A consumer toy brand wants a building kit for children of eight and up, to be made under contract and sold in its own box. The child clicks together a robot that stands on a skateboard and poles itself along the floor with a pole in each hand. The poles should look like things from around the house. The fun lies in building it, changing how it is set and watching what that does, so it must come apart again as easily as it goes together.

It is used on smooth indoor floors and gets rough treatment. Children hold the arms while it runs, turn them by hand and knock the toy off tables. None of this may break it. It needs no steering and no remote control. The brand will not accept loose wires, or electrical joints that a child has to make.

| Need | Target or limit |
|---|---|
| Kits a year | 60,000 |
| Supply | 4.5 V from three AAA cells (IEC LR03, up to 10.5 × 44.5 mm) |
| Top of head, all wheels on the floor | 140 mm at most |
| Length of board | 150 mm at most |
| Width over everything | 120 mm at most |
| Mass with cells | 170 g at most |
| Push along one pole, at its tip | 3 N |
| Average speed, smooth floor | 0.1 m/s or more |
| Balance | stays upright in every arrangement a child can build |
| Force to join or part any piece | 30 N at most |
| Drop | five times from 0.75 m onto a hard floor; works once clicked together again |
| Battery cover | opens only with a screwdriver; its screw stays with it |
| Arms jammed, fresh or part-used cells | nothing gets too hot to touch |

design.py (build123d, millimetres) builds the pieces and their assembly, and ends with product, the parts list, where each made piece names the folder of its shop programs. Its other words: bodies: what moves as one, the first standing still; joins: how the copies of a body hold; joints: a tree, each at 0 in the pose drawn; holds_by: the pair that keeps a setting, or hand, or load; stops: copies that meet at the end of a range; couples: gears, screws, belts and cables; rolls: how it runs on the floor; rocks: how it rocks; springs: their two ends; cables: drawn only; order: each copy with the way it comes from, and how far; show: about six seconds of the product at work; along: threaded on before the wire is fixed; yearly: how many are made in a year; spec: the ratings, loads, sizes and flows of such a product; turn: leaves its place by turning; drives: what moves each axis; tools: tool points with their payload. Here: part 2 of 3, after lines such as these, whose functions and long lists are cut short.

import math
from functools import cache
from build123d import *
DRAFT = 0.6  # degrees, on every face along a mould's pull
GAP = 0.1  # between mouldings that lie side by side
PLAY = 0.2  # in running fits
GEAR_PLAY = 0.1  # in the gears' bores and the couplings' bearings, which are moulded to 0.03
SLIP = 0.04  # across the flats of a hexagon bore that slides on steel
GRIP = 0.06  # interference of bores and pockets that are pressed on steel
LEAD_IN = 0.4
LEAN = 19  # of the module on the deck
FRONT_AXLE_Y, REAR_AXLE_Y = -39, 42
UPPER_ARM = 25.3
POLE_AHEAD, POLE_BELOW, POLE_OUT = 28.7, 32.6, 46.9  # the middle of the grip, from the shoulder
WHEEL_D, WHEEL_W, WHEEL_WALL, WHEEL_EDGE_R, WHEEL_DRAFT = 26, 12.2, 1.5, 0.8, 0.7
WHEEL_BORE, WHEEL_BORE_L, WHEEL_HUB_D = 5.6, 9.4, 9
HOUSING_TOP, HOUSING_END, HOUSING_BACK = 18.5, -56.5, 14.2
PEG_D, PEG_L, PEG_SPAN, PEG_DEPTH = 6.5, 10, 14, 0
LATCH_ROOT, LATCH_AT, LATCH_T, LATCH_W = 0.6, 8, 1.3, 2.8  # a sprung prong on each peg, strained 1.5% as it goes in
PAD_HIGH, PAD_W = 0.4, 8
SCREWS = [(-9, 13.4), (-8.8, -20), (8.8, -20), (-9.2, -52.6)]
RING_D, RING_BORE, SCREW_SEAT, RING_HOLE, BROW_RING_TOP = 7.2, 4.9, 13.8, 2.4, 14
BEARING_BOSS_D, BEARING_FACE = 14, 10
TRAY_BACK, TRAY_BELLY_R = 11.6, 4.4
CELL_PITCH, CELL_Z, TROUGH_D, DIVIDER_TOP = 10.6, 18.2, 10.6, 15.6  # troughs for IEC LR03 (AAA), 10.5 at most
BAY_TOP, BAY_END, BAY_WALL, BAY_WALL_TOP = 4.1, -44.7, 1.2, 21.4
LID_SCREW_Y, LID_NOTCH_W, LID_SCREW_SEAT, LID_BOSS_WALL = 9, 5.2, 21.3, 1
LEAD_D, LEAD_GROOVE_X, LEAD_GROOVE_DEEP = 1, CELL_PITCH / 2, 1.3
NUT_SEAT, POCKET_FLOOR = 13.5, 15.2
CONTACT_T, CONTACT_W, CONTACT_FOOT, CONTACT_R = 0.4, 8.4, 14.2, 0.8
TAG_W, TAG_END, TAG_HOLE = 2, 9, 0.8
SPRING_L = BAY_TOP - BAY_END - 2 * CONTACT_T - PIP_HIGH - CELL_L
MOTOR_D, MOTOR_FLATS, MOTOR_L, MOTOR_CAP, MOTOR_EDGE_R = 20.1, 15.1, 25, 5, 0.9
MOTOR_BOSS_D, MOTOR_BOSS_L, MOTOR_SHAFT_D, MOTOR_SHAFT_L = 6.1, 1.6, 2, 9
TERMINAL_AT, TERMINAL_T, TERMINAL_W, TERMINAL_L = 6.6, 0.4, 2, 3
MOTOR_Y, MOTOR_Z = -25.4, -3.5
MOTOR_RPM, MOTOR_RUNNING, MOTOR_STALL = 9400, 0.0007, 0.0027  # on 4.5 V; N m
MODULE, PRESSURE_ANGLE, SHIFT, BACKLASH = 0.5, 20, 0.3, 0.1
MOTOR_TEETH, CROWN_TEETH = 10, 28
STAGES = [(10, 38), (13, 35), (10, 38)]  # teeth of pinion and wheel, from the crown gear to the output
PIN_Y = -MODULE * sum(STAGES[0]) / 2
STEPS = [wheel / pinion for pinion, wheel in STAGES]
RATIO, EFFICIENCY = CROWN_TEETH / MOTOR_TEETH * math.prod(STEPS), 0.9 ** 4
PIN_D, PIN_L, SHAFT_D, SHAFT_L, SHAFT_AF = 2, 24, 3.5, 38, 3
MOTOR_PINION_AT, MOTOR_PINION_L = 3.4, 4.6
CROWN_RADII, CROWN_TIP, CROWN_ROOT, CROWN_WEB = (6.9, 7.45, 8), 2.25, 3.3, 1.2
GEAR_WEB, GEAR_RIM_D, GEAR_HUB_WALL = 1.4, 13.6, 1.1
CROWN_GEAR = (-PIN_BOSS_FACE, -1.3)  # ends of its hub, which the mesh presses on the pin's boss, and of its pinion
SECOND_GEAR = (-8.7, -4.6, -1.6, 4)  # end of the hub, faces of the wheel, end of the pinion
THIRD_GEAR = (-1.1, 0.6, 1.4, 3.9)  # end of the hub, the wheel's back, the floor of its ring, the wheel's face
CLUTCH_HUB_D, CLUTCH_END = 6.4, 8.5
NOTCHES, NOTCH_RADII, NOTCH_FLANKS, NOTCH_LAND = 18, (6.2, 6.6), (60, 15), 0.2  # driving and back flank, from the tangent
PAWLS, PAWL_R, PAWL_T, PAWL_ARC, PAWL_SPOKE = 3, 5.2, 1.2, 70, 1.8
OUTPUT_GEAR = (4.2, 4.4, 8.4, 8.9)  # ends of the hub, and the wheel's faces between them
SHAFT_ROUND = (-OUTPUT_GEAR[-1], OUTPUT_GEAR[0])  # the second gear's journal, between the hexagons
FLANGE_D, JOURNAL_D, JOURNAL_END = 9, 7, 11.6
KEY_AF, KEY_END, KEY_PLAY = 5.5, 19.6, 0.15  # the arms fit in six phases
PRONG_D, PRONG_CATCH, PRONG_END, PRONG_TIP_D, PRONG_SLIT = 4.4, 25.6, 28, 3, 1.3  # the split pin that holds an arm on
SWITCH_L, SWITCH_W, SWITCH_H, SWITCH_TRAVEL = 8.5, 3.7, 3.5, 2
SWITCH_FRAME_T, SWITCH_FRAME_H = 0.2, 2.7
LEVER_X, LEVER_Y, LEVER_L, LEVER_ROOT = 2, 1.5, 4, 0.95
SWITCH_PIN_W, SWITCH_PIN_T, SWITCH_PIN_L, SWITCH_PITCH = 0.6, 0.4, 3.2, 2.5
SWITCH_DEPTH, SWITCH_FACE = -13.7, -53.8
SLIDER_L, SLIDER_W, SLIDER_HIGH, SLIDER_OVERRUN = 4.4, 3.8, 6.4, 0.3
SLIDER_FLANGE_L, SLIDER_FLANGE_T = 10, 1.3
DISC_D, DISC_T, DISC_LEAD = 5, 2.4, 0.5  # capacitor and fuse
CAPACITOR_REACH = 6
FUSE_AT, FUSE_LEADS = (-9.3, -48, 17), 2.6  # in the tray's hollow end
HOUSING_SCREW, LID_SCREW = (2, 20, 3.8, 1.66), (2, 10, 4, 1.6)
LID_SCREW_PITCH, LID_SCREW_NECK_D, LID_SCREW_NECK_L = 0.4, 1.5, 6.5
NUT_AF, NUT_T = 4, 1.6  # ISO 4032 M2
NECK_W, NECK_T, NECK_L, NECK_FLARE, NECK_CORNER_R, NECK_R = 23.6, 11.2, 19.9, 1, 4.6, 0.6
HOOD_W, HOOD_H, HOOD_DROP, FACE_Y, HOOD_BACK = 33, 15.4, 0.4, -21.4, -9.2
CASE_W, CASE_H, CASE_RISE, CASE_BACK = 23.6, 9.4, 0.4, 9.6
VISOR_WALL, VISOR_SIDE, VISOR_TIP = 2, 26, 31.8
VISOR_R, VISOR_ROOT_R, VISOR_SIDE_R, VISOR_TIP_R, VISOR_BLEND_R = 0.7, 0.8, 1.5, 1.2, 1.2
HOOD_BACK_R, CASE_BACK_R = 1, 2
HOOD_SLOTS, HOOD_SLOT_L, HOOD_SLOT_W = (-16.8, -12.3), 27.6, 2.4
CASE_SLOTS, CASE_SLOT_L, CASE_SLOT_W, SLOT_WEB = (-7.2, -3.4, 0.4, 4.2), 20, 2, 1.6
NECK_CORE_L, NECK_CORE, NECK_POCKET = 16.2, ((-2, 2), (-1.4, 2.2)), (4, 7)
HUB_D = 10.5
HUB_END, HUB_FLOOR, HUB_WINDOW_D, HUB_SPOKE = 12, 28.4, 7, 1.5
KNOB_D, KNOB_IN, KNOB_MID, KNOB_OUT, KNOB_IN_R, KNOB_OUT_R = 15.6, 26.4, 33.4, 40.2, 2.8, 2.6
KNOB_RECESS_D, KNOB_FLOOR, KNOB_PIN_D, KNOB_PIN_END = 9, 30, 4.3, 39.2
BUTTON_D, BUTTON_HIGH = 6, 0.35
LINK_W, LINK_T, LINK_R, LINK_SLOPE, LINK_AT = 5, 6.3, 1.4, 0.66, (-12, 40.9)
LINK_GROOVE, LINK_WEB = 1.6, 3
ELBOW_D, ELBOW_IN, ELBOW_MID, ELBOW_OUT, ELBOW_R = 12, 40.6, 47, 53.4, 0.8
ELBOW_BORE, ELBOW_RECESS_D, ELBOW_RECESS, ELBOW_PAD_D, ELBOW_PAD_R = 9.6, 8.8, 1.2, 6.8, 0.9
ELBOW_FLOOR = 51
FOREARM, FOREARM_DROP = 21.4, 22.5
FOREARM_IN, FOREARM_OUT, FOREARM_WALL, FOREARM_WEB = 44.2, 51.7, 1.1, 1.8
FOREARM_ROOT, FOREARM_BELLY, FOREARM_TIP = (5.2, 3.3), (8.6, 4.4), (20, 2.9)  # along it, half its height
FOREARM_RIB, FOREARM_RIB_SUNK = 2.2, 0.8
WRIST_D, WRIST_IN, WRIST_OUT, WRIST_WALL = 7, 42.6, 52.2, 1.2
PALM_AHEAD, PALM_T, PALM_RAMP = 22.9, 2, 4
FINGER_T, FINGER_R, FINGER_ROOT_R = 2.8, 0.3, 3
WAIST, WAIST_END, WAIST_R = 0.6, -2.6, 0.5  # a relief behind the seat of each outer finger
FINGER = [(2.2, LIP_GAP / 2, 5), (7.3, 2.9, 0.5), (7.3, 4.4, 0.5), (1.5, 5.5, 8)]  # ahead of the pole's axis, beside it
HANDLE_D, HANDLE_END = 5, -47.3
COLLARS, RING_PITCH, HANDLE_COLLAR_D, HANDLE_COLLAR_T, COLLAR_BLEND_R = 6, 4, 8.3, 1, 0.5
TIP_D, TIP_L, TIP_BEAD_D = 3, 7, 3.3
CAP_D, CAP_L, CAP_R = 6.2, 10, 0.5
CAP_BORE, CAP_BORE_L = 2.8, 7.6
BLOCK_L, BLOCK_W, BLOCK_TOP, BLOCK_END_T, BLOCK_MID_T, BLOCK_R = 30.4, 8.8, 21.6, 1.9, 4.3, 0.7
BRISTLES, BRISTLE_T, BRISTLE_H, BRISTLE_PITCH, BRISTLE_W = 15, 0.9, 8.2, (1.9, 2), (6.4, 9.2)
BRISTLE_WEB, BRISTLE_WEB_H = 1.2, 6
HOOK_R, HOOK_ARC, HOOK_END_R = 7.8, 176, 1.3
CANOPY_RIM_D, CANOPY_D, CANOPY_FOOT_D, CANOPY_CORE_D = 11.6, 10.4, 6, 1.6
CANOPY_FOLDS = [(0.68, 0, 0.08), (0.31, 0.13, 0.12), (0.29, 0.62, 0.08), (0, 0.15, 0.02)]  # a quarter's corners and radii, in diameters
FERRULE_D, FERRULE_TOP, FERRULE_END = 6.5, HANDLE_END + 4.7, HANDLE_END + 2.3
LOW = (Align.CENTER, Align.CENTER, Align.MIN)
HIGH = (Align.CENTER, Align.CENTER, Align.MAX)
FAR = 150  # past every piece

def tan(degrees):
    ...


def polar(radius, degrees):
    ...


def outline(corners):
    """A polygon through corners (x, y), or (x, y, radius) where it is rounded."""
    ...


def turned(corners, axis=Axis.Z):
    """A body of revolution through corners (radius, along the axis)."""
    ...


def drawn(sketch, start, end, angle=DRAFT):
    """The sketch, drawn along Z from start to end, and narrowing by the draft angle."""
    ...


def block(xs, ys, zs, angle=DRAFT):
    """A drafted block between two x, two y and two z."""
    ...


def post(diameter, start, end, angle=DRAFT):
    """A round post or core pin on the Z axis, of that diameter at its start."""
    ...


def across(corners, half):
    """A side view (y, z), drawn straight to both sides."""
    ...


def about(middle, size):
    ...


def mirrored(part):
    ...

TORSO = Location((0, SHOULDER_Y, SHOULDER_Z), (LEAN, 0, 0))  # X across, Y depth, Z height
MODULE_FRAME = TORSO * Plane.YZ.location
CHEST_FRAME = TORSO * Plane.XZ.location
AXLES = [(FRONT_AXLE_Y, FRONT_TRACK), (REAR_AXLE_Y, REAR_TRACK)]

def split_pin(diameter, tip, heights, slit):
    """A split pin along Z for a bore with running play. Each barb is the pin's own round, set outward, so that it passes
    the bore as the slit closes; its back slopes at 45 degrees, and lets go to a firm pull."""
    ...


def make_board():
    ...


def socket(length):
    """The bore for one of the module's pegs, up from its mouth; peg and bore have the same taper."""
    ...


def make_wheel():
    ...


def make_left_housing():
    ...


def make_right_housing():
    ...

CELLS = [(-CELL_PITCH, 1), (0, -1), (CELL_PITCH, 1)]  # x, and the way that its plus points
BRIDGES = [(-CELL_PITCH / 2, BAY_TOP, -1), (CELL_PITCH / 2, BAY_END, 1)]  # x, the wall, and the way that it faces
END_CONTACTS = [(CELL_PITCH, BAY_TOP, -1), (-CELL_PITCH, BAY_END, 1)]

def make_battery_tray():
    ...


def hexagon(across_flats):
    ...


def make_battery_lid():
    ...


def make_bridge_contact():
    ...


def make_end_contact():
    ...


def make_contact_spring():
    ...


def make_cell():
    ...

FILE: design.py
def make_motor():
    with BuildPart() as motor:
        for shrink, top, length in ((0, 0, MOTOR_L - MOTOR_CAP), (1, MOTOR_CAP - MOTOR_L, MOTOR_CAP)):  # can, brush cap
            with BuildSketch(Plane.XY.offset(top)):
                Circle((MOTOR_D - shrink) / 2)
                Rectangle(FAR, MOTOR_FLATS - shrink, mode=Mode.INTERSECT)
            extrude(amount=-length)
        fillet(motor.faces().sort_by(Axis.Z)[-1].edges(), MOTOR_EDGE_R)
        Cylinder(MOTOR_BOSS_D / 2, MOTOR_BOSS_L, align=LOW)
        Cylinder(MOTOR_SHAFT_D / 2 + 0.02, 2 * MOTOR_BOSS_L + 2, mode=Mode.SUBTRACT)
        with Locations((0, 0, -MOTOR_L)):
            Cylinder(MOTOR_BOSS_D / 2, TERMINAL_L / 2, align=HIGH)
            with GridLocations(2 * TERMINAL_AT, 0, 2, 1):
                Box(TERMINAL_T, TERMINAL_W, TERMINAL_L, align=HIGH)
    return motor.part


def make_motor_shaft():
    with BuildPart() as shaft:
        with Locations((0, 0, MOTOR_SHAFT_L)):
            Cylinder(MOTOR_SHAFT_D / 2, MOTOR_SHAFT_L + MOTOR_BOSS_L + 0.9, align=HIGH)
        chamfer(shaft.edges().group_by(Axis.Z)[-1], LEAD_IN / 2)
    return shaft.part


def involute(angle):
    return math.tan(angle) - angle


def tooth_half_angle(teeth, shift, radius):
    """Half the angle that an involute tooth spans at that radius."""
    pressure, pitch = math.radians(PRESSURE_ANGLE), MODULE * teeth / 2
    thick = MODULE * (math.pi / 2 + 2 * shift * math.tan(pressure)) - BACKLASH / 2
    return thick / 2 / pitch + involute(pressure) - involute(math.acos(min(pitch * math.cos(pressure) / radius, 1)))


@cache
def spur(teeth, shift):
    """An involute gear's outline, with round roots. A pinion has a tooth toward -Y, and a wheel a gap toward +Y."""
    pitch = MODULE * teeth / 2
    root, base, tip = pitch + MODULE * (shift - 1.25), polar(pitch, PRESSURE_ANGLE)[0], pitch + MODULE * (shift + 1)
    step = 360 / teeth

    def flank(middle, side, radius):
        return polar(radius, middle + side * math.degrees(tooth_half_angle(teeth, shift, radius)))

    with BuildSketch() as gear:
        with BuildLine():
            for k in range(teeth):
                middle = step * k + (-90 if shift > 0 else 90 + step / 2)
                for side in (-1, 1):
                    ThreePointArc(*(flank(middle, side, radius) for radius in (base, (base + tip) / 2, tip)))
                Line(flank(middle, -1, tip), flank(middle, 1, tip))
                ThreePointArc(flank(middle, 1, base), polar(root, middle + step / 2), flank(middle + step, -1, base))
        make_face()
    return gear.sketch


def gear_bore(diameter, start, end):
    radius, lead = diameter / 2, LEAD_IN / 2
    return turned([(0, start), (radius + lead, start), (radius, start + lead), (radius, end - lead), (radius + lead, end), (0, end)])


def shaft_seat(start, end, lead):
    """A hexagon bore for the output shaft, with a lead-in at its start."""
    with BuildPart() as seat:
        add(drawn(hexagon(SHAFT_AF + SLIP), start, end, 0))
        add(drawn(hexagon(SHAFT_AF + SLIP + 2 * lead), start, start + lead, 45))
    return seat.part


def gear_wheel(teeth, hub, hub_start, start, end, hub_end):
    """A wheel of the spur train with its hub, and a web that is cored from both sides."""
    core = (end - start - GEAR_WEB) / 2
    with BuildPart() as wheel:
        add(drawn(spur(teeth, -SHIFT), start, end, 0))
        for face, way in ((start, 1), (end, -1)):
            add(post(GEAR_RIM_D, face, face + way * core, 5), mode=Mode.SUBTRACT)
        for tip in (hub_start, hub_end):
            add(post(hub, (start + end) / 2, tip))
    return wheel.part


def make_second_gear():
    hub_start, start, end, pinion_end = SECOND_GEAR
    with BuildPart() as gear:
        add(gear_wheel(STAGES[0][1], SHAFT_D + 2 * GEAR_HUB_WALL, hub_start, start, end, (start + end + GEAR_WEB) / 2))
        add(drawn(spur(STAGES[1][0], SHIFT), (start + end) / 2, pinion_end, 0))
        add(gear_bore(SHAFT_D + GEAR_PLAY, hub_start, pinion_end), mode=Mode.SUBTRACT)
    return gear.part


def notch(angle):
    """The corners of one notch of the slip clutch, clockwise from the crest of its driving flank."""
    crest, floor = NOTCH_RADII
    steep, ramp = ((floor - crest) / tan(flank) for flank in NOTCH_FLANKS)
    runs = [(crest, 0), (floor, steep), (floor, steep + NOTCH_LAND), (crest, steep + NOTCH_LAND + ramp)]
    return [polar(radius, angle - math.degrees(run / floor)) for radius, run in runs]


def make_third_gear():
    """A wheel whose rim is notched inside: the driving half of the slip clutch."""
    hub_start, start, floor, end = THIRD_GEAR
    ring = outline([corner for k in range(NOTCHES) for corner in notch(-360 / NOTCHES * k)])
    with BuildPart() as gear:
        add(drawn(spur(STAGES[1][1], -SHIFT), start, end, 0))
        add(drawn(ring, floor, end, 0), mode=Mode.SUBTRACT)
        add(post(PIN_D + 2 * GEAR_HUB_WALL, start, hub_start))
        add(gear_bore(PIN_D + GEAR_PLAY, hub_start, floor), mode=Mode.SUBTRACT)
    return gear.part


def pawl():
    """A curved spring on a spoke. It trails from its root, and its nose lies unbent in the notch on X."""
    inner, outer = about(PAWL_R, PAWL_T)
    nose = notch(0)
    tip = math.degrees(math.atan2(nose[-1][1], nose[-1][0]))
    heel = PAWL_ARC + math.degrees(PAWL_SPOKE / PAWL_R)
    foot = CLUTCH_HUB_D / 2 - LEAD_IN
    with BuildSketch() as sketch:
        with BuildLine():
            Polyline(polar(outer, -tip / 4), *nose, polar(inner, tip))
            ThreePointArc(*(polar(inner, angle) for angle in (tip, PAWL_ARC / 2, PAWL_ARC)))
            Polyline(polar(inner, PAWL_ARC), polar(foot, PAWL_ARC), polar(foot, heel), polar(outer, heel))
            ThreePointArc(*(polar(outer, angle) for angle in (heel, PAWL_ARC / 2, -tip / 4)))
        make_face()
        for corner in (polar(inner, PAWL_ARC), polar(outer, heel)):
            fillet(sketch.vertices().sort_by_distance((*corner, 0))[0], PAWL_T / 2)
    return sketch.sketch


def make_clutch_pinion():
    """The last pinion, with the three pawls by which the third gear drives it."""
    _, _, floor, end = THIRD_GEAR
    with BuildPart() as pinion:
        with BuildSketch(Plane.XY.offset(end)) as spider:
            Circle(CLUTCH_HUB_D / 2)
            with PolarLocations(0, PAWLS):
                add(pawl())
            fillet([v for v in spider.vertices() if math.hypot(v.X, v.Y) < CLUTCH_HUB_D / 2 + GAP and abs(v.Y) > GAP], PAWL_T / 2)
        extrude(amount=floor + GAP - end)
        add(post(CLUTCH_HUB_D - GAP, floor, end, 0))
        add(drawn(spur(STAGES[2][0], SHIFT), end, CLUTCH_END, 0))
        add(gear_bore(PIN_D + GEAR_PLAY, floor, CLUTCH_END), mode=Mode.SUBTRACT)
    return pinion.part


def make_output_gear():
    with BuildPart() as gear:
        add(gear_wheel(STAGES[2][1], SHAFT_AF + 4 * GEAR_HUB_WALL, *OUTPUT_GEAR))
        add(shaft_seat(OUTPUT_GEAR[0], OUTPUT_GEAR[-1], GAP), mode=Mode.SUBTRACT)
    return gear.part


def make_motor_pinion():
    with BuildPart() as pinion:
        add(drawn(spur(MOTOR_TEETH, SHIFT), 0, MOTOR_PINION_L, 0))
        add(gear_bore(MOTOR_SHAFT_D - GRIP, 0, MOTOR_PINION_L), mode=Mode.SUBTRACT)
    return pinion.part


def crown_section(radius):
    """A crown tooth's section at that radius: the rack that rolls with the motor's pinion there."""
    rolling = radius * MOTOR_TEETH / CROWN_TEETH
    slope = math.tan(math.acos(polar(MODULE * MOTOR_TEETH / 2, PRESSURE_ANGLE)[0] / rolling))
    half = math.pi * radius / CROWN_TEETH - rolling * tooth_half_angle(MOTOR_TEETH, SHIFT, rolling) - BACKLASH / 2
    corners = [(side * (half + (below - rolling) * slope), MOTOR_Z - below)
               for side, below in ((-1, CROWN_ROOT), (1, CROWN_ROOT), (1, CROWN_TIP), (-1, CROWN_TIP))]
    return Plane.YZ.offset(radius) * outline(corners)


def make_crown_gear():
    start, end = CROWN_GEAR
    face = MOTOR_Z - CROWN_ROOT
    with BuildPart() as tooth:
        loft([crown_section(radius) for radius in CROWN_RADII], ruled=True)
    with BuildPart() as gear:
        add(post(2 * (CROWN_RADII[-1] + PLAY), face, face - CROWN_WEB))
        add(post(PIN_D + 2 * GEAR_HUB_WALL, face - CROWN_WEB, start))
        with PolarLocations(0, CROWN_TEETH, 180 / CROWN_TEETH):
            add(tooth.part)
        add(drawn(spur(STAGES[0][0], SHIFT), face, end, 0))
        add(gear_bore(PIN_D + GEAR_PLAY, start, end), mode=Mode.SUBTRACT)
    return gear.part


def rod(diameter, length, lead):
    with BuildPart() as body:
        Cylinder(diameter / 2, length, align=LOW)
        chamfer(body.edges().filter_by(GeomType.CIRCLE), lead)
    return body.part


def make_gear_pin():
    return rod(PIN_D, PIN_L, LEAD_IN / 2)


def make_output_shaft():
    """A round journal between two hexagons whose flats lie in line, so that both arms keep one phase."""
    half = SHAFT_L / 2
    with BuildPart() as shaft:
        add(drawn(hexagon(SHAFT_AF), -half, half, 0))
        add(post(SHAFT_D, *SHAFT_ROUND, 0))
        with Locations((0, 0, -half)):
            add(rod(SHAFT_D, SHAFT_L, LEAD_IN), mode=Mode.INTERSECT)
    return shaft.part


def make_coupling():
    """Its bore's flats lie in line with its key's; the flange keeps it in the housing, and the bore's floor locates the shaft."""
    start, shoulder = OUTPUT_GEAR[-1], BEARING_FACE - PLAY
    flats = KEY_AF / 2
    with BuildPart() as coupling:
        add(drawn(hexagon(KEY_AF), JOURNAL_END, KEY_END))
        add(turned([(flats - GAP / 2, KEY_END), (KEY_AF, KEY_END - flats), (KEY_AF, KEY_END)]), mode=Mode.SUBTRACT)
        add(turned([(0, start), (FLANGE_D / 2, start), (FLANGE_D / 2, shoulder), (JOURNAL_D / 2, shoulder),
                    (JOURNAL_D / 2, JOURNAL_END), (0, JOURNAL_END)]))
        add(split_pin(PRONG_D, PRONG_TIP_D, (KEY_END, PRONG_CATCH, PRONG_END), (PRONG_SLIT, PRONG_END - KEY_END - LEAD_IN)))
        add(shaft_seat(start, SHAFT_L / 2, LEAD_IN), mode=Mode.SUBTRACT)
    return coupling.part


def make_switch():
    with BuildPart() as body:
        Box(SWITCH_L - 2 * SWITCH_FRAME_T, SWITCH_W - 2 * SWITCH_FRAME_T, SWITCH_H, align=LOW)
        with Locations((0, 0, SWITCH_H)):
            Box(SWITCH_L, SWITCH_W, SWITCH_FRAME_H, align=HIGH)
            Box(LEVER_X + SWITCH_TRAVEL + PLAY, LEVER_Y + PLAY, LEVER_ROOT + GAP / 2, align=HIGH, mode=Mode.SUBTRACT)
        with GridLocations(SWITCH_PITCH, 0, 3, 1):
            Box(SWITCH_PIN_W, SWITCH_PIN_T, SWITCH_PIN_L, align=HIGH)
    return body.part


def make_switch_lever():
    with BuildPart() as lever:
        with Locations((-SWITCH_TRAVEL / 2, 0, SWITCH_H + LEVER_L)):
            Box(LEVER_X, LEVER_Y, LEVER_L + LEVER_ROOT, align=HIGH)
    return lever.part


def make_slider():
    """The switch's knob: a light press on the lever, and trapped in the housing by its flange."""
    with BuildPart() as slider:
        add(block(about(0, SLIDER_L), about(0, SLIDER_W), (0, SLIDER_HIGH)))
        chamfer(slider.faces().sort_by(Axis.Z)[-1].edges(), LEAD_IN)
        Box(SLIDER_FLANGE_L, SLIDER_W, SLIDER_FLANGE_T, align=LOW)
        Box(LEVER_X - GRIP / 2, LEVER_Y - GRIP / 2, LEVER_L - GAP, align=LOW, mode=Mode.SUBTRACT)
    return slider.part


def disc_part(leads):
    """A dipped disc with two wire leads, each a run of points from its middle."""
    with BuildPart() as part:
        Cylinder(DISC_D / 2, DISC_T)
        fillet(part.edges().filter_by(GeomType.CIRCLE), DISC_T / 3)
        for points in leads:
            with BuildLine() as path:
                FilletPolyline(*points, radius=DISC_LEAD) if len(points) > 2 else Line(*points)
            with BuildSketch(Plane(points[0], z_dir=Vector(points[1]) - Vector(points[0]))):
                Circle(DISC_LEAD / 2)
            sweep(path=path.wire())
    return part.part


def make_capacitor():
    beside = TERMINAL_AT - (TERMINAL_T + DISC_LEAD) / 2
    return disc_part([[(way, 0, 0), (way * beside, 0, 0), (way * beside, CAPACITOR_REACH + TERMINAL_W / 2, 0)] for way in (1, -1)])


def make_fuse():
    """Its leads are formed to lie along the minus contact's tag and across the switch's outer pin."""
    x, y, z = FUSE_AT
    left, right = about(0, FUSE_LEADS)
    tag, knee, end = y - BAY_END + DISC_LEAD / 2, TRAY_BACK - LEAD_IN - z, TAG_END - z
    pin, reach = -SWITCH_DEPTH - (SWITCH_PIN_T + DISC_LEAD) / 2 - z, SWITCH_PIN_W - SWITCH_PITCH - x
    return disc_part([[(left, 0, 0), (left, knee, 0), (left, knee, tag), (left, end, tag)],
                      [(right, 0, 0), (right, pin, 0), (reach, pin, 0)]])


def pan_screw(shank, length, head, high, point):
    radius = head / 2
    return turned([(0, -length), (shank / 2 - point[0], -length), (shank / 2, point[1] - length), (shank / 2, 0), (radius, 0),
                   (radius, high * 0.55, high / 3), (radius * 0.65, high, high / 3), (0, high)])


def cross_screw(size, point):
    shank, _, head, high = size
    with BuildPart() as screw:
        add(pan_screw(*size, point))
        with PolarLocations(0, 2, angular_range=180):
            add(across([(-head / 3, high), (-shank / 5, high / 4), (shank / 5, high / 4), (head / 3, high)], shank / 7), mode=Mode.SUBTRACT)
    return screw.part


def make_housing_screw():
    return cross_screw(HOUSING_SCREW, (0.8, 1.6))


def make_lid_screw():
    with BuildPart() as screw:
        add(cross_screw(LID_SCREW, (0.24, 0.24)))
        add(post(LID_SCREW[2], 0, -LID_SCREW_NECK_L, 0) - post(LID_SCREW_NECK_D, 0, -LID_SCREW_NECK_L, 0), mode=Mode.SUBTRACT)
    return screw.part


def make_lid_nut():
    with BuildPart() as nut:
        add(drawn(hexagon(NUT_AF), 0, NUT_T, 0))
        Hole(LID_SCREW[0] / 2)
    return nut.part


# ---------------------------------------------------------------- head

GAZE = Plane((0, 0, NECK_L), x_dir=(1, 0, 0), z_dir=(0, *polar(1, 180 - LEAN)))  # Z looks ahead, level with the deck


def gaze_point(ahead, above):
    point = GAZE.from_local_coords((0, above, ahead))
    return point.Y, point.Z


def head_level(y):
    """The height of the head's middle line, so far back."""
    return NECK_L - y * tan(LEAN)


def head_bar(width, high, rise, back, radius):
    """A level bar of stadium section, whose rounded back leans with the neck."""
    with BuildPart() as bar:
        with BuildSketch(GAZE):
            with Locations((0, rise)):
                SlotOverall(width, high)
        extrude(amount=VISOR_TIP + high, both=True)
        split(bisect_by=Plane((0, back, head_level(back)), z_dir=(0, *polar(1, DRAFT))), keep=Keep.BOTTOM)
        fillet(bar.faces().filter_by(GeomType.PLANE).sort_by(Axis.Y)[-1].edges(), radius)
    return bar.part


def visor_line():
    """The head's front in side view, from its middle line ahead of the face to over the visor's tip."""
    brim = HOOD_H / 2 - HOOD_DROP
    return [gaze_point(VISOR_SIDE, 0), gaze_point(VISOR_TIP, brim - VISOR_WALL), gaze_point(VISOR_TIP, brim + 1)]


def face_point(z):
    """A point of the face in side view; the face hangs a little over, clear of the pull."""
    return FACE_Y + (head_level(FACE_Y) - z) * tan(2 * DRAFT), z


def visor_shade(grow=0):
    """The room under the visor, grown into its wall by so much."""
    with BuildPart() as shade:
        with BuildSketch(GAZE):
            with Locations((0, -HOOD_DROP)):
                SlotOverall(HOOD_W - 2 * (VISOR_WALL - grow), HOOD_H - 2 * (VISOR_WALL - grow))
        extrude(amount=FAR / 3)
        add(across([face_point(0), face_point(FAR / 3), (-FAR / 3, FAR / 3), (-FAR / 3, 0)],
                   HOOD_W).moved(Pos(0, grow)), mode=Mode.INTERSECT)
        fillet(shade.faces().filter_by(GeomType.PLANE).sort_by(Axis.Y)[-1].edges(), VISOR_BLEND_R)
    return shade.part


def latch_windows():
    """One louvre runs on down the neck in two places, and leaves a ledge in each socket for a peg's barb."""
    y = CASE_SLOTS[1]
    return [block(about(x, LATCH_W + 1), about(y, CASE_SLOT_W), (head_level(y) + CASE_H, LATCH_AT)) for x in about(0, PEG_SPAN)]


@cache
def make_head():
    with BuildPart() as hood:
        add(head_bar(HOOD_W, HOOD_H, -HOOD_DROP, HOOD_BACK, HOOD_BACK_R))
        side, tip, over = visor_line()
        add(across([face_point(0), (*face_point(head_level(FACE_Y)), VISOR_ROOT_R), (*side, VISOR_SIDE_R),
                    (*tip, VISOR_TIP_R), over, (0, over[1]), (0, 0)], HOOD_W), mode=Mode.INTERSECT)
        fillet([edge for edge in hood.edges() if edge.center().Y < FACE_Y + 1 and edge.length < HOOD_W - HOOD_H + GAP], VISOR_R)
        add(visor_shade(), mode=Mode.SUBTRACT)
    with BuildPart() as neck:
        with BuildSketch(Plane.XY.offset(NECK_L + NECK_T)):
            spread = 2 * (NECK_L + NECK_T) * tan(NECK_FLARE)
            RectangleRounded(NECK_W + spread, NECK_T + spread, NECK_CORNER_R + spread / 2)
        extrude(amount=-NECK_L - NECK_T, taper=NECK_FLARE)
        split(bisect_by=Plane(GAZE.origin + GAZE.y_dir * CASE_RISE, z_dir=GAZE.y_dir), keep=Keep.BOTTOM)
        ends = neck.faces().sort_by(Axis.Z)
        fillet(ends[0].edges() + ends[-1].edges(), NECK_R)
    with BuildPart() as head:
        add(head_bar(CASE_W, CASE_H, CASE_RISE, CASE_BACK, CASE_BACK_R))
        split(bisect_by=Plane.XZ.offset(1 - HOOD_BACK), keep=Keep.BOTTOM)
        add(hood.part)
        add(neck.part)
        # Louvres core the head from above and below
        for y in HOOD_SLOTS:
            for way in (1, -1):
                add(block(about(0, HOOD_SLOT_L), about(y, HOOD_SLOT_W),
                          (head_level(y) + way * HOOD_H, head_level(y) + way * SLOT_WEB / 2)), mode=Mode.SUBTRACT)
        for y in CASE_SLOTS:
            add(block(about(0, CASE_SLOT_L), about(y, CASE_SLOT_W),
                      (head_level(y) + CASE_H, head_level(y) - SLOT_WEB / 2)), mode=Mode.SUBTRACT)
        with GridLocations(PEG_SPAN, 0, 2, 1):
            add(socket(PEG_L + LEAD_IN), mode=Mode.SUBTRACT)
            add(block(*NECK_CORE, (PEG_L, NECK_CORE_L)), mode=Mode.SUBTRACT)
        add(latch_windows(), mode=Mode.SUBTRACT)
        add(block(about(0, NECK_POCKET[0]), about(0, NECK_POCKET[1]), (0, NECK_CORE_L)), mode=Mode.SUBTRACT)
    return head.part

# ---------------------------------------------------------------- arms

ELBOW = Location((0, -UPPER_ARM, 0), (0, 0, 180 + FOREARM_DROP))  # X runs along the forearm


def link_z(y):
    return LINK_AT[1] + (LINK_AT[0] - y) * LINK_SLOPE


def elbow_barrel():
    """Hollow toward the body, with a sunk, rounded pad in its outer face."""
    radius, bore, pad = ELBOW_D / 2, ELBOW_BORE / 2, ELBOW_PAD_D / 2
    taper = (ELBOW_OUT - ELBOW_IN) / 2 * tan(DRAFT)
    floor, top = ELBOW_OUT - ELBOW_RECESS, ELBOW_OUT - PLAY
    return turned([(bore + taper, ELBOW_IN, LEAD_IN), (radius - taper, ELBOW_IN, LEAD_IN),
                   (radius, ELBOW_MID), (radius - taper, ELBOW_OUT, ELBOW_R),
                   (ELBOW_RECESS_D / 2, ELBOW_OUT, LEAD_IN), (ELBOW_RECESS_D / 2, floor),
                   (pad, floor), (pad, top, ELBOW_PAD_R), (0, top), (0, ELBOW_FLOOR), (bore - taper, ELBOW_FLOOR, LEAD_IN)])


def throat(z):
    """The diameter of the hub's throat at that height; the pin in the shoulder's recess goes on with the same taper."""
    return PRONG_D + PLAY + 2 * (PRONG_CATCH - z) * tan(DRAFT)


def hub_core(span, top):
    """The throat, with a blade across it under the two spokes that carry the pin."""
    with BuildPart() as core:
        add(post(throat(KEY_END), KEY_END, top))
        add(block(about(0, span), about(0, HUB_SPOKE), (KEY_END, top)))
    return core.part


def hub_windows():
    """Two windows in the floor of the shoulder's recess, which leave a ledge on each side of the spokes."""
    return post(HUB_WINDOW_D, KNOB_FLOOR, PRONG_CATCH) - hub_core(KNOB_D, KNOB_FLOOR)


def upper_arm():
    """Hub, shoulder, grooved link and elbow."""
    knob, hub, recess, pin = KNOB_D / 2, HUB_D / 2, KNOB_RECESS_D / 2, KNOB_PIN_D / 2
    taper = (KNOB_OUT - KNOB_FLOOR) * tan(DRAFT)
    start, end = -recess - LEAD_IN, ELBOW_BORE / 2 - UPPER_ARM
    with BuildPart() as link:
        with BuildSketch(Plane.XZ.offset(-start)):
            with Locations((0, link_z(start))):
                side, high = LINK_W / 2, LINK_T / 2
                add(outline([(side, 0), (side - GAP, high, LINK_R), (GAP - side, high, LINK_R),
                             (-side, 0), (GAP - side, -high, LINK_R), (side - GAP, -high, LINK_R)]))
                with Locations((0, high + 1), (0, -high - 1)):
                    SlotOverall(LINK_T - LINK_WEB + 2, LINK_GROOVE, rotation=90, mode=Mode.SUBTRACT)
        way = Vector(0, end - 2 - start, link_z(end - 2) - link_z(start))
        extrude(amount=way.length, dir=way)
        add(post(KNOB_RECESS_D + 1, KNOB_IN, KNOB_OUT + 1, 0), mode=Mode.SUBTRACT)
        with Locations(ELBOW):
            add(post(ELBOW_D - 1, KNOB_IN, ELBOW_OUT + 1, 0), mode=Mode.SUBTRACT)
    with BuildPart() as arm:
        add(turned([(0, HUB_END), (hub - taper, HUB_END, LEAD_IN), (hub, KNOB_IN),
                    (knob - taper, KNOB_IN + 1.5, KNOB_IN_R), (knob, KNOB_MID), (knob - taper, KNOB_OUT, KNOB_OUT_R),
                    (recess, KNOB_OUT, LEAD_IN), (recess - taper, KNOB_FLOOR),
                    (throat(KNOB_FLOOR) / 2, KNOB_FLOOR), (pin, KNOB_PIN_END, 2 * LEAD_IN), (0, KNOB_PIN_END)]))
        with Locations(*[Location((0, 0, KNOB_MID), (0, turn, 0)) for turn in (90, -90)]):  # a button in front and behind
            add(turned([(0, knob - 2), (BUTTON_D / 2, knob - 2), (BUTTON_D / 2, knob + BUTTON_HIGH, LEAD_IN), (0, knob + BUTTON_HIGH)]))
        add(link.part)
        with Locations(ELBOW):
            add(elbow_barrel())
        # The hexagon socket for the coupling, the throat for its split pin, and the ledge that the barbs catch behind
        add(drawn(hexagon(KEY_AF + KEY_PLAY), JOURNAL_END, KEY_END), mode=Mode.SUBTRACT)
        add(post(KEY_AF + 4 * LEAD_IN, HUB_END, HUB_END + 2 * LEAD_IN, 45), mode=Mode.SUBTRACT)
        add(post(PRONG_D + PLAY + LEAD_IN, KEY_END, KEY_END + LEAD_IN, 30), mode=Mode.SUBTRACT)
        add(hub_core(KEY_AF + GAP, HUB_FLOOR), mode=Mode.SUBTRACT)
        add(hub_windows(), mode=Mode.SUBTRACT)
    return arm.part


def both_ways(sketch, inner, outer):
    """The sketch, drawn to both sides of the forearm's parting."""
    with BuildPart() as body:
        for end in (inner, outer):
            add(drawn(sketch, ELBOW_MID, end))
    return body.part


def wrist_outline(inset=0):
    """The D of the wrist, flat toward the fingers."""
    middle = (ELBOW * Pos(FOREARM, 0)).position
    radius = WRIST_D / 2 - inset
    low, high = about(middle.Y, 2 * radius)
    return outline([(inset - PALM_AHEAD, low, 2 * LEAD_IN), (middle.X + radius, low, radius - PLAY),
                    (middle.X + radius, high, radius - PLAY), (inset - PALM_AHEAD, high, 2 * LEAD_IN)])


FINGERS = [(RING_PITCH - POLE_BELOW, 1), (-POLE_BELOW, -1), (-RING_PITCH - POLE_BELOW, 1)]  # height, and its side of the pole


def palm_outline(grow=0):
    """The gusset from which the two outer fingers spring."""
    low, high = about(-POLE_BELOW, 2 * RING_PITCH + FINGER_T + 2 * grow)
    front, back = GAP - PALM_AHEAD - grow, PALM_T - PALM_AHEAD
    return outline([(front, low), (back, low, 1), (back + PALM_T + grow, low + FINGER_T),
                    (back + PALM_RAMP + grow, high - FINGER_T + 1), (back, high, 2), (front, high)])


def finger(y, side):
    """A finger with a shallow seat for the handle behind its lip. The lone inner one has a blend at its root,
    and the outer two are waisted, so that both sides give."""
    palm, lip = PALM_AHEAD - POLE_AHEAD, FINGER[0][1]
    root, seat, half = palm - PALM_T / 2, HANDLE_D / 2, FINGER_T / 2
    back = WRIST_OUT - POLE_OUT if side > 0 else POLE_OUT - WRIST_IN
    waist = [(root, lip), (palm, lip), (palm + FINGER_R, lip + WAIST, WAIST_R), (WAIST_END, lip + WAIST, WAIST_R), (WAIST_END + 1, lip)]
    blend = [(root, lip - FINGER_ROOT_R - PLAY), (palm - GAP, lip - FINGER_ROOT_R - PLAY), (palm - GAP, lip, FINGER_ROOT_R)]
    corners = [*(waist if side > 0 else blend), *FINGER, (root, back - GAP / 2)]
    with BuildPart() as body:
        with BuildSketch(Plane.XZ.offset(-y)):
            with Locations((-POLE_AHEAD, POLE_OUT)):
                add(outline([(-ahead, side * beside, *radius) for ahead, beside, *radius in corners]))
        extrude(amount=half, both=True)
        fillet([edge for face in body.faces().filter_by(Plane.XZ) for edge in face.edges() if edge.center().X < -PALM_AHEAD], FINGER_R)
        with Locations((-POLE_AHEAD, y, POLE_OUT)):  # the seat flares to clear the collars' blends
            add(turned([(0, -half), (seat + FINGER_R, -half), (seat, COLLAR_BLEND_R - half),
                        (seat, half - COLLAR_BLEND_R), (seat + FINGER_R, half), (0, half)], Axis.Y), mode=Mode.SUBTRACT)
    return body.part


def forearm():
    """The cored link from the elbow, the wrist and the hand."""
    def side_view(inset):
        (start, root), (belly, wide), (tip, slim) = FOREARM_ROOT, FOREARM_BELLY, FOREARM_TIP
        top = [(start - 1, root - inset), (belly, wide - inset, 3), (tip - 2.5 * inset, slim - inset * 0.7, *([0.8] if inset else []))]
        return outline(top + [(u, -v, *radius) for u, v, *radius in top[::-1]])

    with BuildPart() as link:
        add(both_ways(side_view(0), FOREARM_IN, FOREARM_OUT))
        fillet([edge for face in link.faces().filter_by(Plane.XY) for edge in face.edges()], LEAD_IN)
        for face, way in ((FOREARM_IN, -1), (FOREARM_OUT, 1)):  # cored from both sides, round a sunk rib
            floor = ELBOW_MID + way * FOREARM_WEB / 2
            add(drawn(side_view(FOREARM_WALL), face, floor), mode=Mode.SUBTRACT)
            with BuildSketch(Plane.XY.offset(floor)):
                add(outline([(ELBOW_D / 2 + 2, -FOREARM_RIB / 2, 1), (FOREARM_TIP[0] - 2, -FOREARM_RIB / 4),
                             (FOREARM_TIP[0] - 2, FOREARM_RIB / 4), (ELBOW_D / 2 + 2, FOREARM_RIB / 2, 1)]))
            extrude(amount=face - way * FOREARM_RIB_SUNK - floor, taper=DRAFT)
        add(post(ELBOW_D - 1, ELBOW_IN, ELBOW_OUT, 0), mode=Mode.SUBTRACT)
    with BuildPart() as arm:
        with Locations(ELBOW):
            add(link.part)
        add(both_ways(wrist_outline(), WRIST_IN, WRIST_OUT))
        add(drawn(palm_outline(), POLE_OUT + FINGER[0][1], WRIST_OUT - GAP / 2, 0))
        for y, side in FINGERS:
            add(finger(y, side))
        for face, way in ((WRIST_IN, -1), (WRIST_OUT, 1)):
            add(drawn(wrist_outline(WRIST_WALL), face, ELBOW_MID + way * FOREARM_WEB / 2), mode=Mode.SUBTRACT)
    return arm.part


@cache
def make_left_arm():
    with BuildPart() as arm:
        add(upper_arm())
        add(forearm())
    return arm.part


def make_right_arm():
    return mirrored(make_left_arm())


# ---------------------------------------------------------------- poles

COLLAR_YS = [RING_PITCH * ((COLLARS - 1) / 2 - k) for k in (0, 0.5, *range(1, COLLARS))]  # the second shuts the top gap to the fingers


def handle(top, collars):
    """A collared handle with the beaded tip that takes a cap."""
    core, tip, end = HANDLE_D / 2, TIP_D / 2, HANDLE_END - TIP_L
    corners = [(0, top), (core, top)]
    for y, diameter in collars:
        half = HANDLE_COLLAR_T / 2
        corners += [(core, y + half, COLLAR_BLEND_R), (diameter / 2, y + half - GAP, 0.3),
                    (diameter / 2, y - half + GAP, 0.3), (core, y - half, COLLAR_BLEND_R)]
    return turned(corners + [(core, HANDLE_END, LEAD_IN), (tip, HANDLE_END), (tip, end + TIP_L / 2),
                             (TIP_BEAD_D / 2, end + TIP_L / 3), (tip - LEAD_IN, end), (0, end)], Axis.Y)


@cache
def make_broom():
    top = BLOCK_TOP + BRISTLE_H
    with BuildPart() as stock:
        with BuildSketch() as side:
            with BuildLine():
                ends = [(x, BLOCK_TOP - BLOCK_END_T) for x in about(0, BLOCK_L)]
                ThreePointArc(ends[0], (0, BLOCK_TOP - BLOCK_MID_T), ends[1])
                Polyline(ends[0], (ends[0][0], BLOCK_TOP), (ends[1][0], BLOCK_TOP), ends[1])
            make_face()
            fillet(side.vertices(), BLOCK_R)
        extrude(amount=BLOCK_W / 2, both=True, taper=DRAFT)
        fillet([edge for face in stock.faces().filter_by(Plane.XY) for edge in face.edges()], BLOCK_R - PLAY)
    with BuildPart() as brush:
        for k in range(BRISTLES):  # a fan of thin blades
            foot, tip = (pitch * (k - (BRISTLES - 1) / 2) for pitch in BRISTLE_PITCH)
            blade = outline([(foot - BRISTLE_T / 2, BLOCK_TOP - LEAD_IN), (foot + BRISTLE_T / 2, BLOCK_TOP - LEAD_IN),
                             (tip + BRISTLE_T / 2, top, 0.3), (tip - BRISTLE_T / 2, top, 0.3)])
            extrude(blade, amount=BRISTLE_W[1] / 2 + GAP, both=True, taper=DRAFT)
        add(block(about(0, BRISTLE_PITCH[0] * (BRISTLES - 1)), (BLOCK_TOP - LEAD_IN, BLOCK_TOP + BRISTLE_WEB_H), about(0, BRISTLE_WEB), 0))
        low, high = (width / 2 for width in BRISTLE_W)
        add(across([(BLOCK_TOP - 1, -low), (top + GAP, -high, 2 * LEAD_IN), (top + GAP, high, 2 * LEAD_IN), (BLOCK_TOP - 1, low)],
                   BLOCK_L), mode=Mode.INTERSECT)
    with BuildPart() as broom:
        add(handle(BLOCK_TOP - BLOCK_END_T, [(y, HANDLE_COLLAR_D) for y in COLLAR_YS]))
        add(stock.part)
        add(brush.part)
    return broom.part


def canopy_section(y, diameter):
    """The furled canopy's six rounded folds, none of which overhangs along Z."""
    quarter = [(x * diameter, z * diameter, radius * diameter) for x, z, radius in CANOPY_FOLDS]
    half = quarter + [(-x, z, radius) for x, z, radius in quarter[-2::-1]]
    return Plane.XZ.offset(-y) * outline(half + [(x, -z, radius) for x, z, radius in half[-2:0:-1]])


@cache
def make_umbrella():
    top, rim = COLLAR_YS[0] + HANDLE_COLLAR_T + GAP, COLLAR_YS[-1]
    core, ferrule = CANOPY_CORE_D / 2, FERRULE_D / 2
    with BuildPart() as hook:
        with BuildSketch(Plane.XZ.offset(-top)):
            Circle(HANDLE_D / 2)
        revolve(axis=Axis((-HOOK_R, top, 0), (0, 0, 1)), revolution_arc=HOOK_ARC)
        fillet(hook.faces().filter_by(GeomType.PLANE).sort_by(Axis.X)[0].edges(), HOOK_END_R)
    with BuildPart() as umbrella:
        add(handle(top, [(y, HANDLE_COLLAR_D) for y in COLLAR_YS[:-1]] + [(rim, CANOPY_RIM_D)]))
        add(hook.part)
        add(turned([(core, rim - HANDLE_COLLAR_T / 2), (HANDLE_D, rim - HANDLE_COLLAR_T / 2 - PLAY),
                    (HANDLE_D, FERRULE_TOP), (core, FERRULE_TOP)], Axis.Y), mode=Mode.SUBTRACT)
        add(turned([(0, FERRULE_TOP + GAP), (ferrule, FERRULE_TOP, LEAD_IN), (ferrule, FERRULE_END, 1), (0, FERRULE_END - GAP)], Axis.Y))
        loft([canopy_section(rim, CANOPY_D), canopy_section(FERRULE_TOP - 1, CANOPY_FOOT_D)], ruled=True)
    return umbrella.part


def make_cap():
    radius, bore = CAP_D / 2, CAP_BORE / 2
    with BuildPart() as cap:
        add(turned([(0, -CAP_L), (radius - CAP_L * tan(DRAFT), -CAP_L, CAP_R), (radius, 0),
                    (bore + PLAY, 0), (bore, -PLAY), (bore, -CAP_BORE_L), (0, -CAP_BORE_L)]))
    return cap.part


# ---------------------------------------------------------------- assembly

REAR_AXLE = Vector(0, REAR_AXLE_Y, WHEEL_D / 2)


def rearing(turn):
    """Degrees by which the poles lift the nose about the rear axle, with the arms turned on so far from the drawn pose."""
    toes = [(MODULE_FRAME * Rot(0, 0, turn) * Pos(x, HANDLE_END - CAP_L - POLE_BELOW)).position - REAR_AXLE
            for x in about(-POLE_AHEAD, CAP_D - 2 * CAP_R)]
    return max((math.degrees(math.atan2(-toe.Z, -toe.Y) - math.asin(REAR_AXLE.Z / toe.length))
                for toe in toes if toe.Z < -REAR_AXLE.Z), default=0)


# With its poles down, the robot stands on their tips and its rear wheels, and the nose is off the floor.
PITCH = rearing(0)
BOARD = Location(REAR_AXLE, (-PITCH, 0, 0)) * Location(-REAR_AXLE)
GEARBOX, CHEST = BOARD * MODULE_FRAME, BOARD * CHEST_FRAME
MOTOR = GEARBOX * Location((0, MOTOR_Y, MOTOR_Z), (-90, 0, 0))
SWITCH = GEARBOX * Plane((SWITCH_DEPTH, SWITCH_FACE + SWITCH_H, 0), x_dir=(0, 0, -1), z_dir=(0, -1, 0)).location
SLIDER = SWITCH * Pos(-SWITCH_TRAVEL / 2, 0, SWITCH_H)
WHEELS = [BOARD * Location((side * track / 2, y, WHEEL_D / 2), (0, side * 90, 0)) for y, track in AXLES for side in (1, -1)]
GRIPS = [GEARBOX * Pos(-POLE_AHEAD, -POLE_BELOW, side * POLE_OUT) for side in (1, -1)]


def facing(x, y, way):
    """A place in the battery bay at the height of the cells' axes, with Z along the bay."""
    return CHEST * Plane((x, y, CELL_Z), x_dir=(-way, 0, 0), z_dir=(0, way, 0)).location


def minus_wall(way):
    return (BAY_END if way > 0 else BAY_TOP) + way * CONTACT_T


if __name__ == "__main__":
    wheel, screw, cell, spring, cap = make_wheel(), make_housing_screw(), make_cell(), make_contact_spring(), make_cap()
    bridge, end_contact, coupling = make_bridge_contact(), make_end_contact(), make_coupling()
    assembly = Compound(children=[
        BOARD * make_board(),  # Board-1
        *[place * wheel for place in WHEELS],  # Wheel
        GEARBOX * make_left_housing(),  # Left housing-1
        GEARBOX * make_right_housing(),  # Right housing-1
        *[GEARBOX * Pos(*at, SCREW_SEAT) * screw for at in SCREWS],  # Housing screw
        CHEST * make_battery_tray(),  # Battery tray-1
        CHEST * make_battery_lid(),  # Battery lid-1
        CHEST * Pos(0, LID_SCREW_Y, LID_SCREW_SEAT) * make_lid_screw(),  # Lid screw-1
        CHEST * Pos(0, LID_SCREW_Y, NUT_SEAT - NUT_T) * make_lid_nut(),  # Lid nut-1
        *[facing(*place) * bridge for place in BRIDGES],  # Bridge contact
        *[facing(*place) * end_contact for place in END_CONTACTS],  # End contact
        *[facing(x, minus_wall(way), way) * spring for x, way in CELLS],  # Contact spring
        *[facing(x, minus_wall(way) + way * SPRING_L, way) * cell for x, way in CELLS],  # Cell
        MOTOR * make_motor(),  # Motor-1
        MOTOR * make_motor_shaft(),  # Motor shaft-1
        MOTOR * Pos(0, 0, MOTOR_PINION_AT) * make_motor_pinion(),  # Motor pinion-1
        MOTOR * Pos(0, -CAPACITOR_REACH, DISC_LEAD - MOTOR_L - TERMINAL_L) * make_capacitor(),  # Capacitor-1
        CHEST * Location(FUSE_AT, (90, 0, 0)) * make_fuse(),  # Fuse-1
        SWITCH * make_switch(),  # Switch-1
        SWITCH * make_switch_lever(),  # Switch lever-1
        SLIDER * Pos(0, 0, GAP) * make_slider(),  # Slider-1
        GEARBOX * Pos(0, PIN_Y, -PIN_L / 2) * make_gear_pin(),  # Gear pin-1
        GEARBOX * Pos(0, PIN_Y) * make_crown_gear(),  # Crown gear-1
        GEARBOX * make_second_gear(),  # Second gear-1
        GEARBOX * Pos(0, PIN_Y) * make_third_gear(),  # Third gear-1
        GEARBOX * Pos(0, PIN_Y) * make_clutch_pinion(),  # Clutch pinion-1
        GEARBOX * make_output_gear(),  # Output gear-1
        GEARBOX * make_output_shaft(),  # Output shaft-1
        *[GEARBOX * Rot(0, turn, 0) * coupling for turn in (0, 180)],  # Coupling
        BOARD * TORSO * Pos(0, PEG_DEPTH, HOUSING_TOP + PAD_HIGH) * make_head(),  # Head-1
        GEARBOX * make_left_arm(),  # Left arm-1
        GEARBOX * make_right_arm(),  # Right arm-1
        GRIPS[0] * make_umbrella(),  # Umbrella-1
        GRIPS[1] * make_broom(),  # Broom-1
        *[grip * Location((0, HANDLE_END, 0), (-90, 0, 0)) * cap for grip in GRIPS],  # Cap
    ])


def at(frame, *point):
    return list((frame * Pos(*point)).position)


def way(frame, *direction):
    return list((frame * Pos(*direction)).position - frame.position)


def made(material, finish, *names):
    return {name: {"folder": name.lower().replace(" ", "_"), "material": material, "finish": finish} for name in names}


def copies(name, count):
    return [f"{name}-{k + 1}" for k in range(count)]


def hinge(name, point, axis):
    return {"name": name, "type": "hinge", "on": "frame", "moves": name, "at": point, "axis": axis}


def lead(finish, points):
    return {"d": LEAD_D, "finish": finish, "through": [["frame", at(GEARBOX, *point), way(GEARBOX, *heading)] for point, heading in points]}


def put(names, source, travel):
    return {"put": names if isinstance(names, list) else [names], "from": source, "travel": travel}


LEFT, RIGHT = [1, 0, 0], [-1, 0, 0]
UP, DOWN, AHEAD, BEHIND = way(GEARBOX, 0, 1, 0), way(GEARBOX, 0, -1, 0), way(GEARBOX, -1, 0, 0), way(GEARBOX, 1, 0, 0)
GREY = "#85888d plastic"
MOTOR_NAME = "small brushed DC motor 130, 6 V, 12500 rpm"
SWITCH_NAME = "slide switch SPDT, 8.5 x 3.7, 2 mm travel, lever 4"  # 0.5 A, 50 V
WHEEL_NAMES = ["front left wheel", "front right wheel", "rear left wheel", "rear right wheel"]
RUNNING_TORQUE, STALL_TORQUE = (round(torque * RATIO * EFFICIENCY, 3) for torque in (MOTOR_RUNNING, MOTOR_STALL))
POLE_THRUST = 3  # N: twice the robot's weight, on one pole

STROKE = [(10, 15), (20, 30), (28, 43), (32, 50), (38, 62), (325, 260), (344, 284), (360, 308)]
SHOW_SPEED = 72  # degrees a second

# The leads' ways in the module's frame, as points and headings
PIN_ROOT, TERMINAL_Y, IN_GROOVE = SWITCH_FACE + SWITCH_H, MOTOR_Y - MOTOR_L - TERMINAL_L / 3, -TRAY_BACK - LEAD_GROOVE_DEEP / 2
RED_WAY = [((-TAG_END - TAG_W / 2, BAY_TOP - CONTACT_T, CELL_PITCH), (0, -1, 0)), ((-10.9, -3, 9.6), (0, -1, -0.6)),
           ((-11, -9, LEAD_GROOVE_X), (-0.2, -1, 0)), ((IN_GROOVE, -14, LEAD_GROOVE_X), (0, -1, 0)),
           ((IN_GROOVE, -40, LEAD_GROOVE_X), (0, -1, 0)), ((-9.6, -47.8, LEAD_GROOVE_X), (0.5, -0.8, 0)),
           ((-6.2, TERMINAL_Y, 2.4), (0.1, 0, -1)), ((-TERMINAL_AT + TERMINAL_T, TERMINAL_Y, MOTOR_Z + TERMINAL_W / 2), (0, 0, -1))]
BLACK_WAY = [((SWITCH_DEPTH, PIN_ROOT + LEAD_D + LEAD_IN, 0), (1, 0, 0)), ((-9.4, -48.6, 2.8), (0.6, -0.1, 1)),
             ((0, -50, 8), (1, -0.1, 0)), ((TERMINAL_AT, TERMINAL_Y, MOTOR_Z + TERMINAL_W / 2), (0, 0, -1))]

product = {
    "name": "Duke, the skating robot",
    "yearly": 60000,
    "pieces": {
        **made("ABS", "#08a4dc plastic", "Board"),
        **made("PP", "#f47a18 plastic", "Wheel"),
        **made("ABS", "#e6e6ea plastic", "Left housing", "Right housing", "Battery tray", "Battery lid"),
        **made("ABS", "black plastic", "Slider"),
        **made("brass C260", "nickel", "Bridge contact", "End contact"),
        **made("spring steel", "nickel", "Contact spring"),
        **made("acetal (POM)", "#f2efe2 plastic", "Motor pinion", "Second gear", "Clutch pinion", "Coupling"),
        **made("PA6", "#e8e0c4 plastic", "Crown gear", "Third gear", "Output gear"),  # each mesh is acetal on nylon
        **made("bolt steel 23MnB4", "steel", "Output shaft"),
        **made("ABS", GREY, "Head"),
        **made("ABS", "#0a9438 plastic", "Left arm", "Right arm"),
        **made("PP", GREY, "Umbrella", "Broom"),
        **made("TPE", "black rubber", "Cap"),
        "Housing screw": {"bought": "TAPPING 2x20", "finish": "zinc steel"},
        "Lid screw": {"bought": "captive pan head screw M2 x 10, cross recess, neck 1.5 x 6.5", "material": "steel", "finish": "zinc steel",
                      "grams": 0.27, "threads": [{"male": True, "d": LID_SCREW[0], "pitch": LID_SCREW_PITCH,
                                                  "from": [0, 0, -LID_SCREW_NECK_L], "to": [0, 0, -LID_SCREW[1]]}]},
        "Lid nut": {"bought": "ISO4032 M2", "finish": "zinc steel"},
        "Gear pin": {"bought": "ISO2338 2x24"},
        "Cell": {"bought": "CELL AAA", "grams": 11.3},
        "Motor": {"bought": MOTOR_NAME, "material": "steel", "finish": "zinc steel", "grams": 16.6},
        "Motor shaft": {"bought": MOTOR_NAME, "material": "steel", "finish": "steel", "grams": 0.27},
        "Switch": {"bought": SWITCH_NAME, "material": "steel", "finish": "zinc steel", "grams": 0.24},
        "Switch lever": {"bought": SWITCH_NAME, "material": "pom", "finish": "black plastic", "grams": 0.04},
        "Capacitor": {"bought": "ceramic disc capacitor 100 nF 50 V", "material": "ceramic", "finish": "#c98a2b plastic", "grams": 0.1},
        "Fuse": {"bought": "resettable PTC fuse, holds 0.2 A, trips at 0.4 A, 60 V",
                 "material": "polymer", "finish": "#e0c030 plastic", "grams": 0.1},
    },
    "bodies": {
        "frame": ["Board-1"],
        "arms": ["Output shaft-1", "Output gear-1", *copies("Coupling", 2),
                 "Left arm-1", "Right arm-1", "Umbrella-1", "Broom-1", *copies("Cap", 2)],
        "third gear": ["Clutch pinion-1", "Third gear-1"], "second gear": ["Second gear-1"], "crown gear": ["Crown gear-1"],
        "rotor": ["Motor shaft-1", "Motor pinion-1"],
        "slider": ["Switch lever-1", "Slider-1"],
        **{name: [copy] for name, copy in zip(WHEEL_NAMES, copies("Wheel", 4))},
    },
    "joins": [
        *[[f"{side} housing-1", piece, "snap"] for side in ("Left", "Right") for piece in ("Board-1", "Head-1")],
        *[[piece, "Battery tray-1", "press"] for piece in ("Lid nut-1", *copies("Bridge contact", 2), *copies("End contact", 2))],
        ["Contact spring-1", "End contact-2", "solder"], ["Contact spring-2", "Bridge contact-1", "solder"],
        ["Contact spring-3", "Bridge contact-2", "solder"],
        ["Capacitor-1", "Motor-1", "solder"], ["Fuse-1", "End contact-2", "solder"], ["Fuse-1", "Switch-1", "solder"],
        ["Motor pinion-1", "Motor shaft-1", "press"], ["Slider-1", "Switch lever-1", "press"],
        ["Left arm-1", "Coupling-1", "snap"], ["Right arm-1", "Coupling-2", "snap"],
        ["Umbrella-1", "Left arm-1", "snap"], ["Broom-1", "Right arm-1", "snap"],
        *[[copy, "Board-1", "snap"] for copy in copies("Wheel", 4)],
        ["Cap-1", "Umbrella-1", "press"], ["Cap-2", "Broom-1", "press"],
    ],
    # The arms plug on in six phases, and the poles clip in at two heights, a collar apart. Both are set by taking the piece off.
    # As drawn, arms in step on the longer height, the tips reach 95.2 and rearing can lift the shoulder to 96.4, so they pass under it;
    # the nose rises about 30 degrees. A height 4 mm longer would tip it over, so a collar shuts the top gap.
    "joints": [
        {**hinge("shoulder", at(GEARBOX, 0, 0, 0), LEFT), "moves": "arms"},
        hinge("third gear", at(GEARBOX, 0, PIN_Y, THIRD_GEAR[-1]), LEFT),
        hinge("second gear", at(GEARBOX, 0, 0, SECOND_GEAR[2]), LEFT),
        hinge("crown gear", at(GEARBOX, 0, PIN_Y, MOTOR_Z - CROWN_ROOT), LEFT),
        hinge("rotor", at(MOTOR, 0, 0, 0), UP),
        {"name": "switch", "type": "slide", "on": "frame", "moves": "slider", "at": at(SLIDER, 0, 0, 0),
         "axis": RIGHT, "range": [0, SWITCH_TRAVEL], "holds_by": ["Switch lever-1", "Switch-1"]},
        *[hinge(name, at(place, 0, 0, WHEEL_BORE_L / 2), LEFT) for name, place in zip(WHEEL_NAMES, WHEELS)],
    ],
    "stops": [{"joint": "switch", "at": end, "between": ["Switch lever-1", "Switch-1"]} for end in (0, SWITCH_TRAVEL)],
    "couples": [
        {"follows": "third gear", "drive": "shoulder", "ratio": -STEPS[2], "between": ["Clutch pinion-1", "Output gear-1"]},
        {"follows": "second gear", "drive": "third gear", "ratio": -STEPS[1], "between": ["Second gear-1", "Third gear-1"]},
        {"follows": "crown gear", "drive": "second gear", "ratio": -STEPS[0], "between": ["Crown gear-1", "Second gear-1"]},
        {"follows": "rotor", "drive": "crown gear", "ratio": -CROWN_TEETH / MOTOR_TEETH, "between": ["Motor pinion-1", "Crown gear-1"]},
    ],
    # Torque and speed hold for 4.5 V at the motor; cells and fuse leave 0.12 N m at stall, and the push takes 0.05.
    # The clutch slips at 0.2 N m on the arms, either way, half of what the teeth bear; its halves stand in one body
    "drives": [{"joint": "shoulder", "by": ["Motor-1", "Motor shaft-1"], "rated": RUNNING_TORQUE,
                "peak": STALL_TORQUE, "speed": round(6 * MOTOR_RPM / RATIO)}],
    "tools": [{"on": copy, "at": at(grip, 0, HANDLE_END - CAP_L, 0), "payload_kg": 0} for copy, grip in zip(copies("Cap", 2), GRIPS)],
    "rolls": {"along": [0, -1, 0], "wheels": [[name, copy] for name, copy in zip(WHEEL_NAMES, copies("Wheel", 4))][2:]},
    # The poles rock it on its rear wheels, from four wheels down to the top of the push
    "rocks": {"axis": LEFT, "centre": list(REAR_AXLE), "range": [PITCH - max(rearing(turn) for turn, _ in STROKE), PITCH]},
    "springs": [{"copy": copy, "from": ["frame", at(CHEST, x, minus_wall(plus), CELL_Z)],
                 "to": ["frame", at(CHEST, x, minus_wall(plus) + plus * SPRING_L, CELL_Z)]}
                for copy, (x, plus) in zip(copies("Contact spring", 3), CELLS)],
    # One rail: 4.5 V from three AAA cells; 0.15 A running, and stalled about 0.3 A after losses in cells and fuse, which may not trip the fuse.
    # Plus contact, red lead, motor with its capacitor, black lead, switch (the only stop), fuse, minus contact. No driver, brake or sensor.
    # The leads are soldered at both ends, the way round that sweeps the poles' tips backward along the floor.
    "cables": [lead("red plastic", RED_WAY), lead("black plastic", BLACK_WAY)],
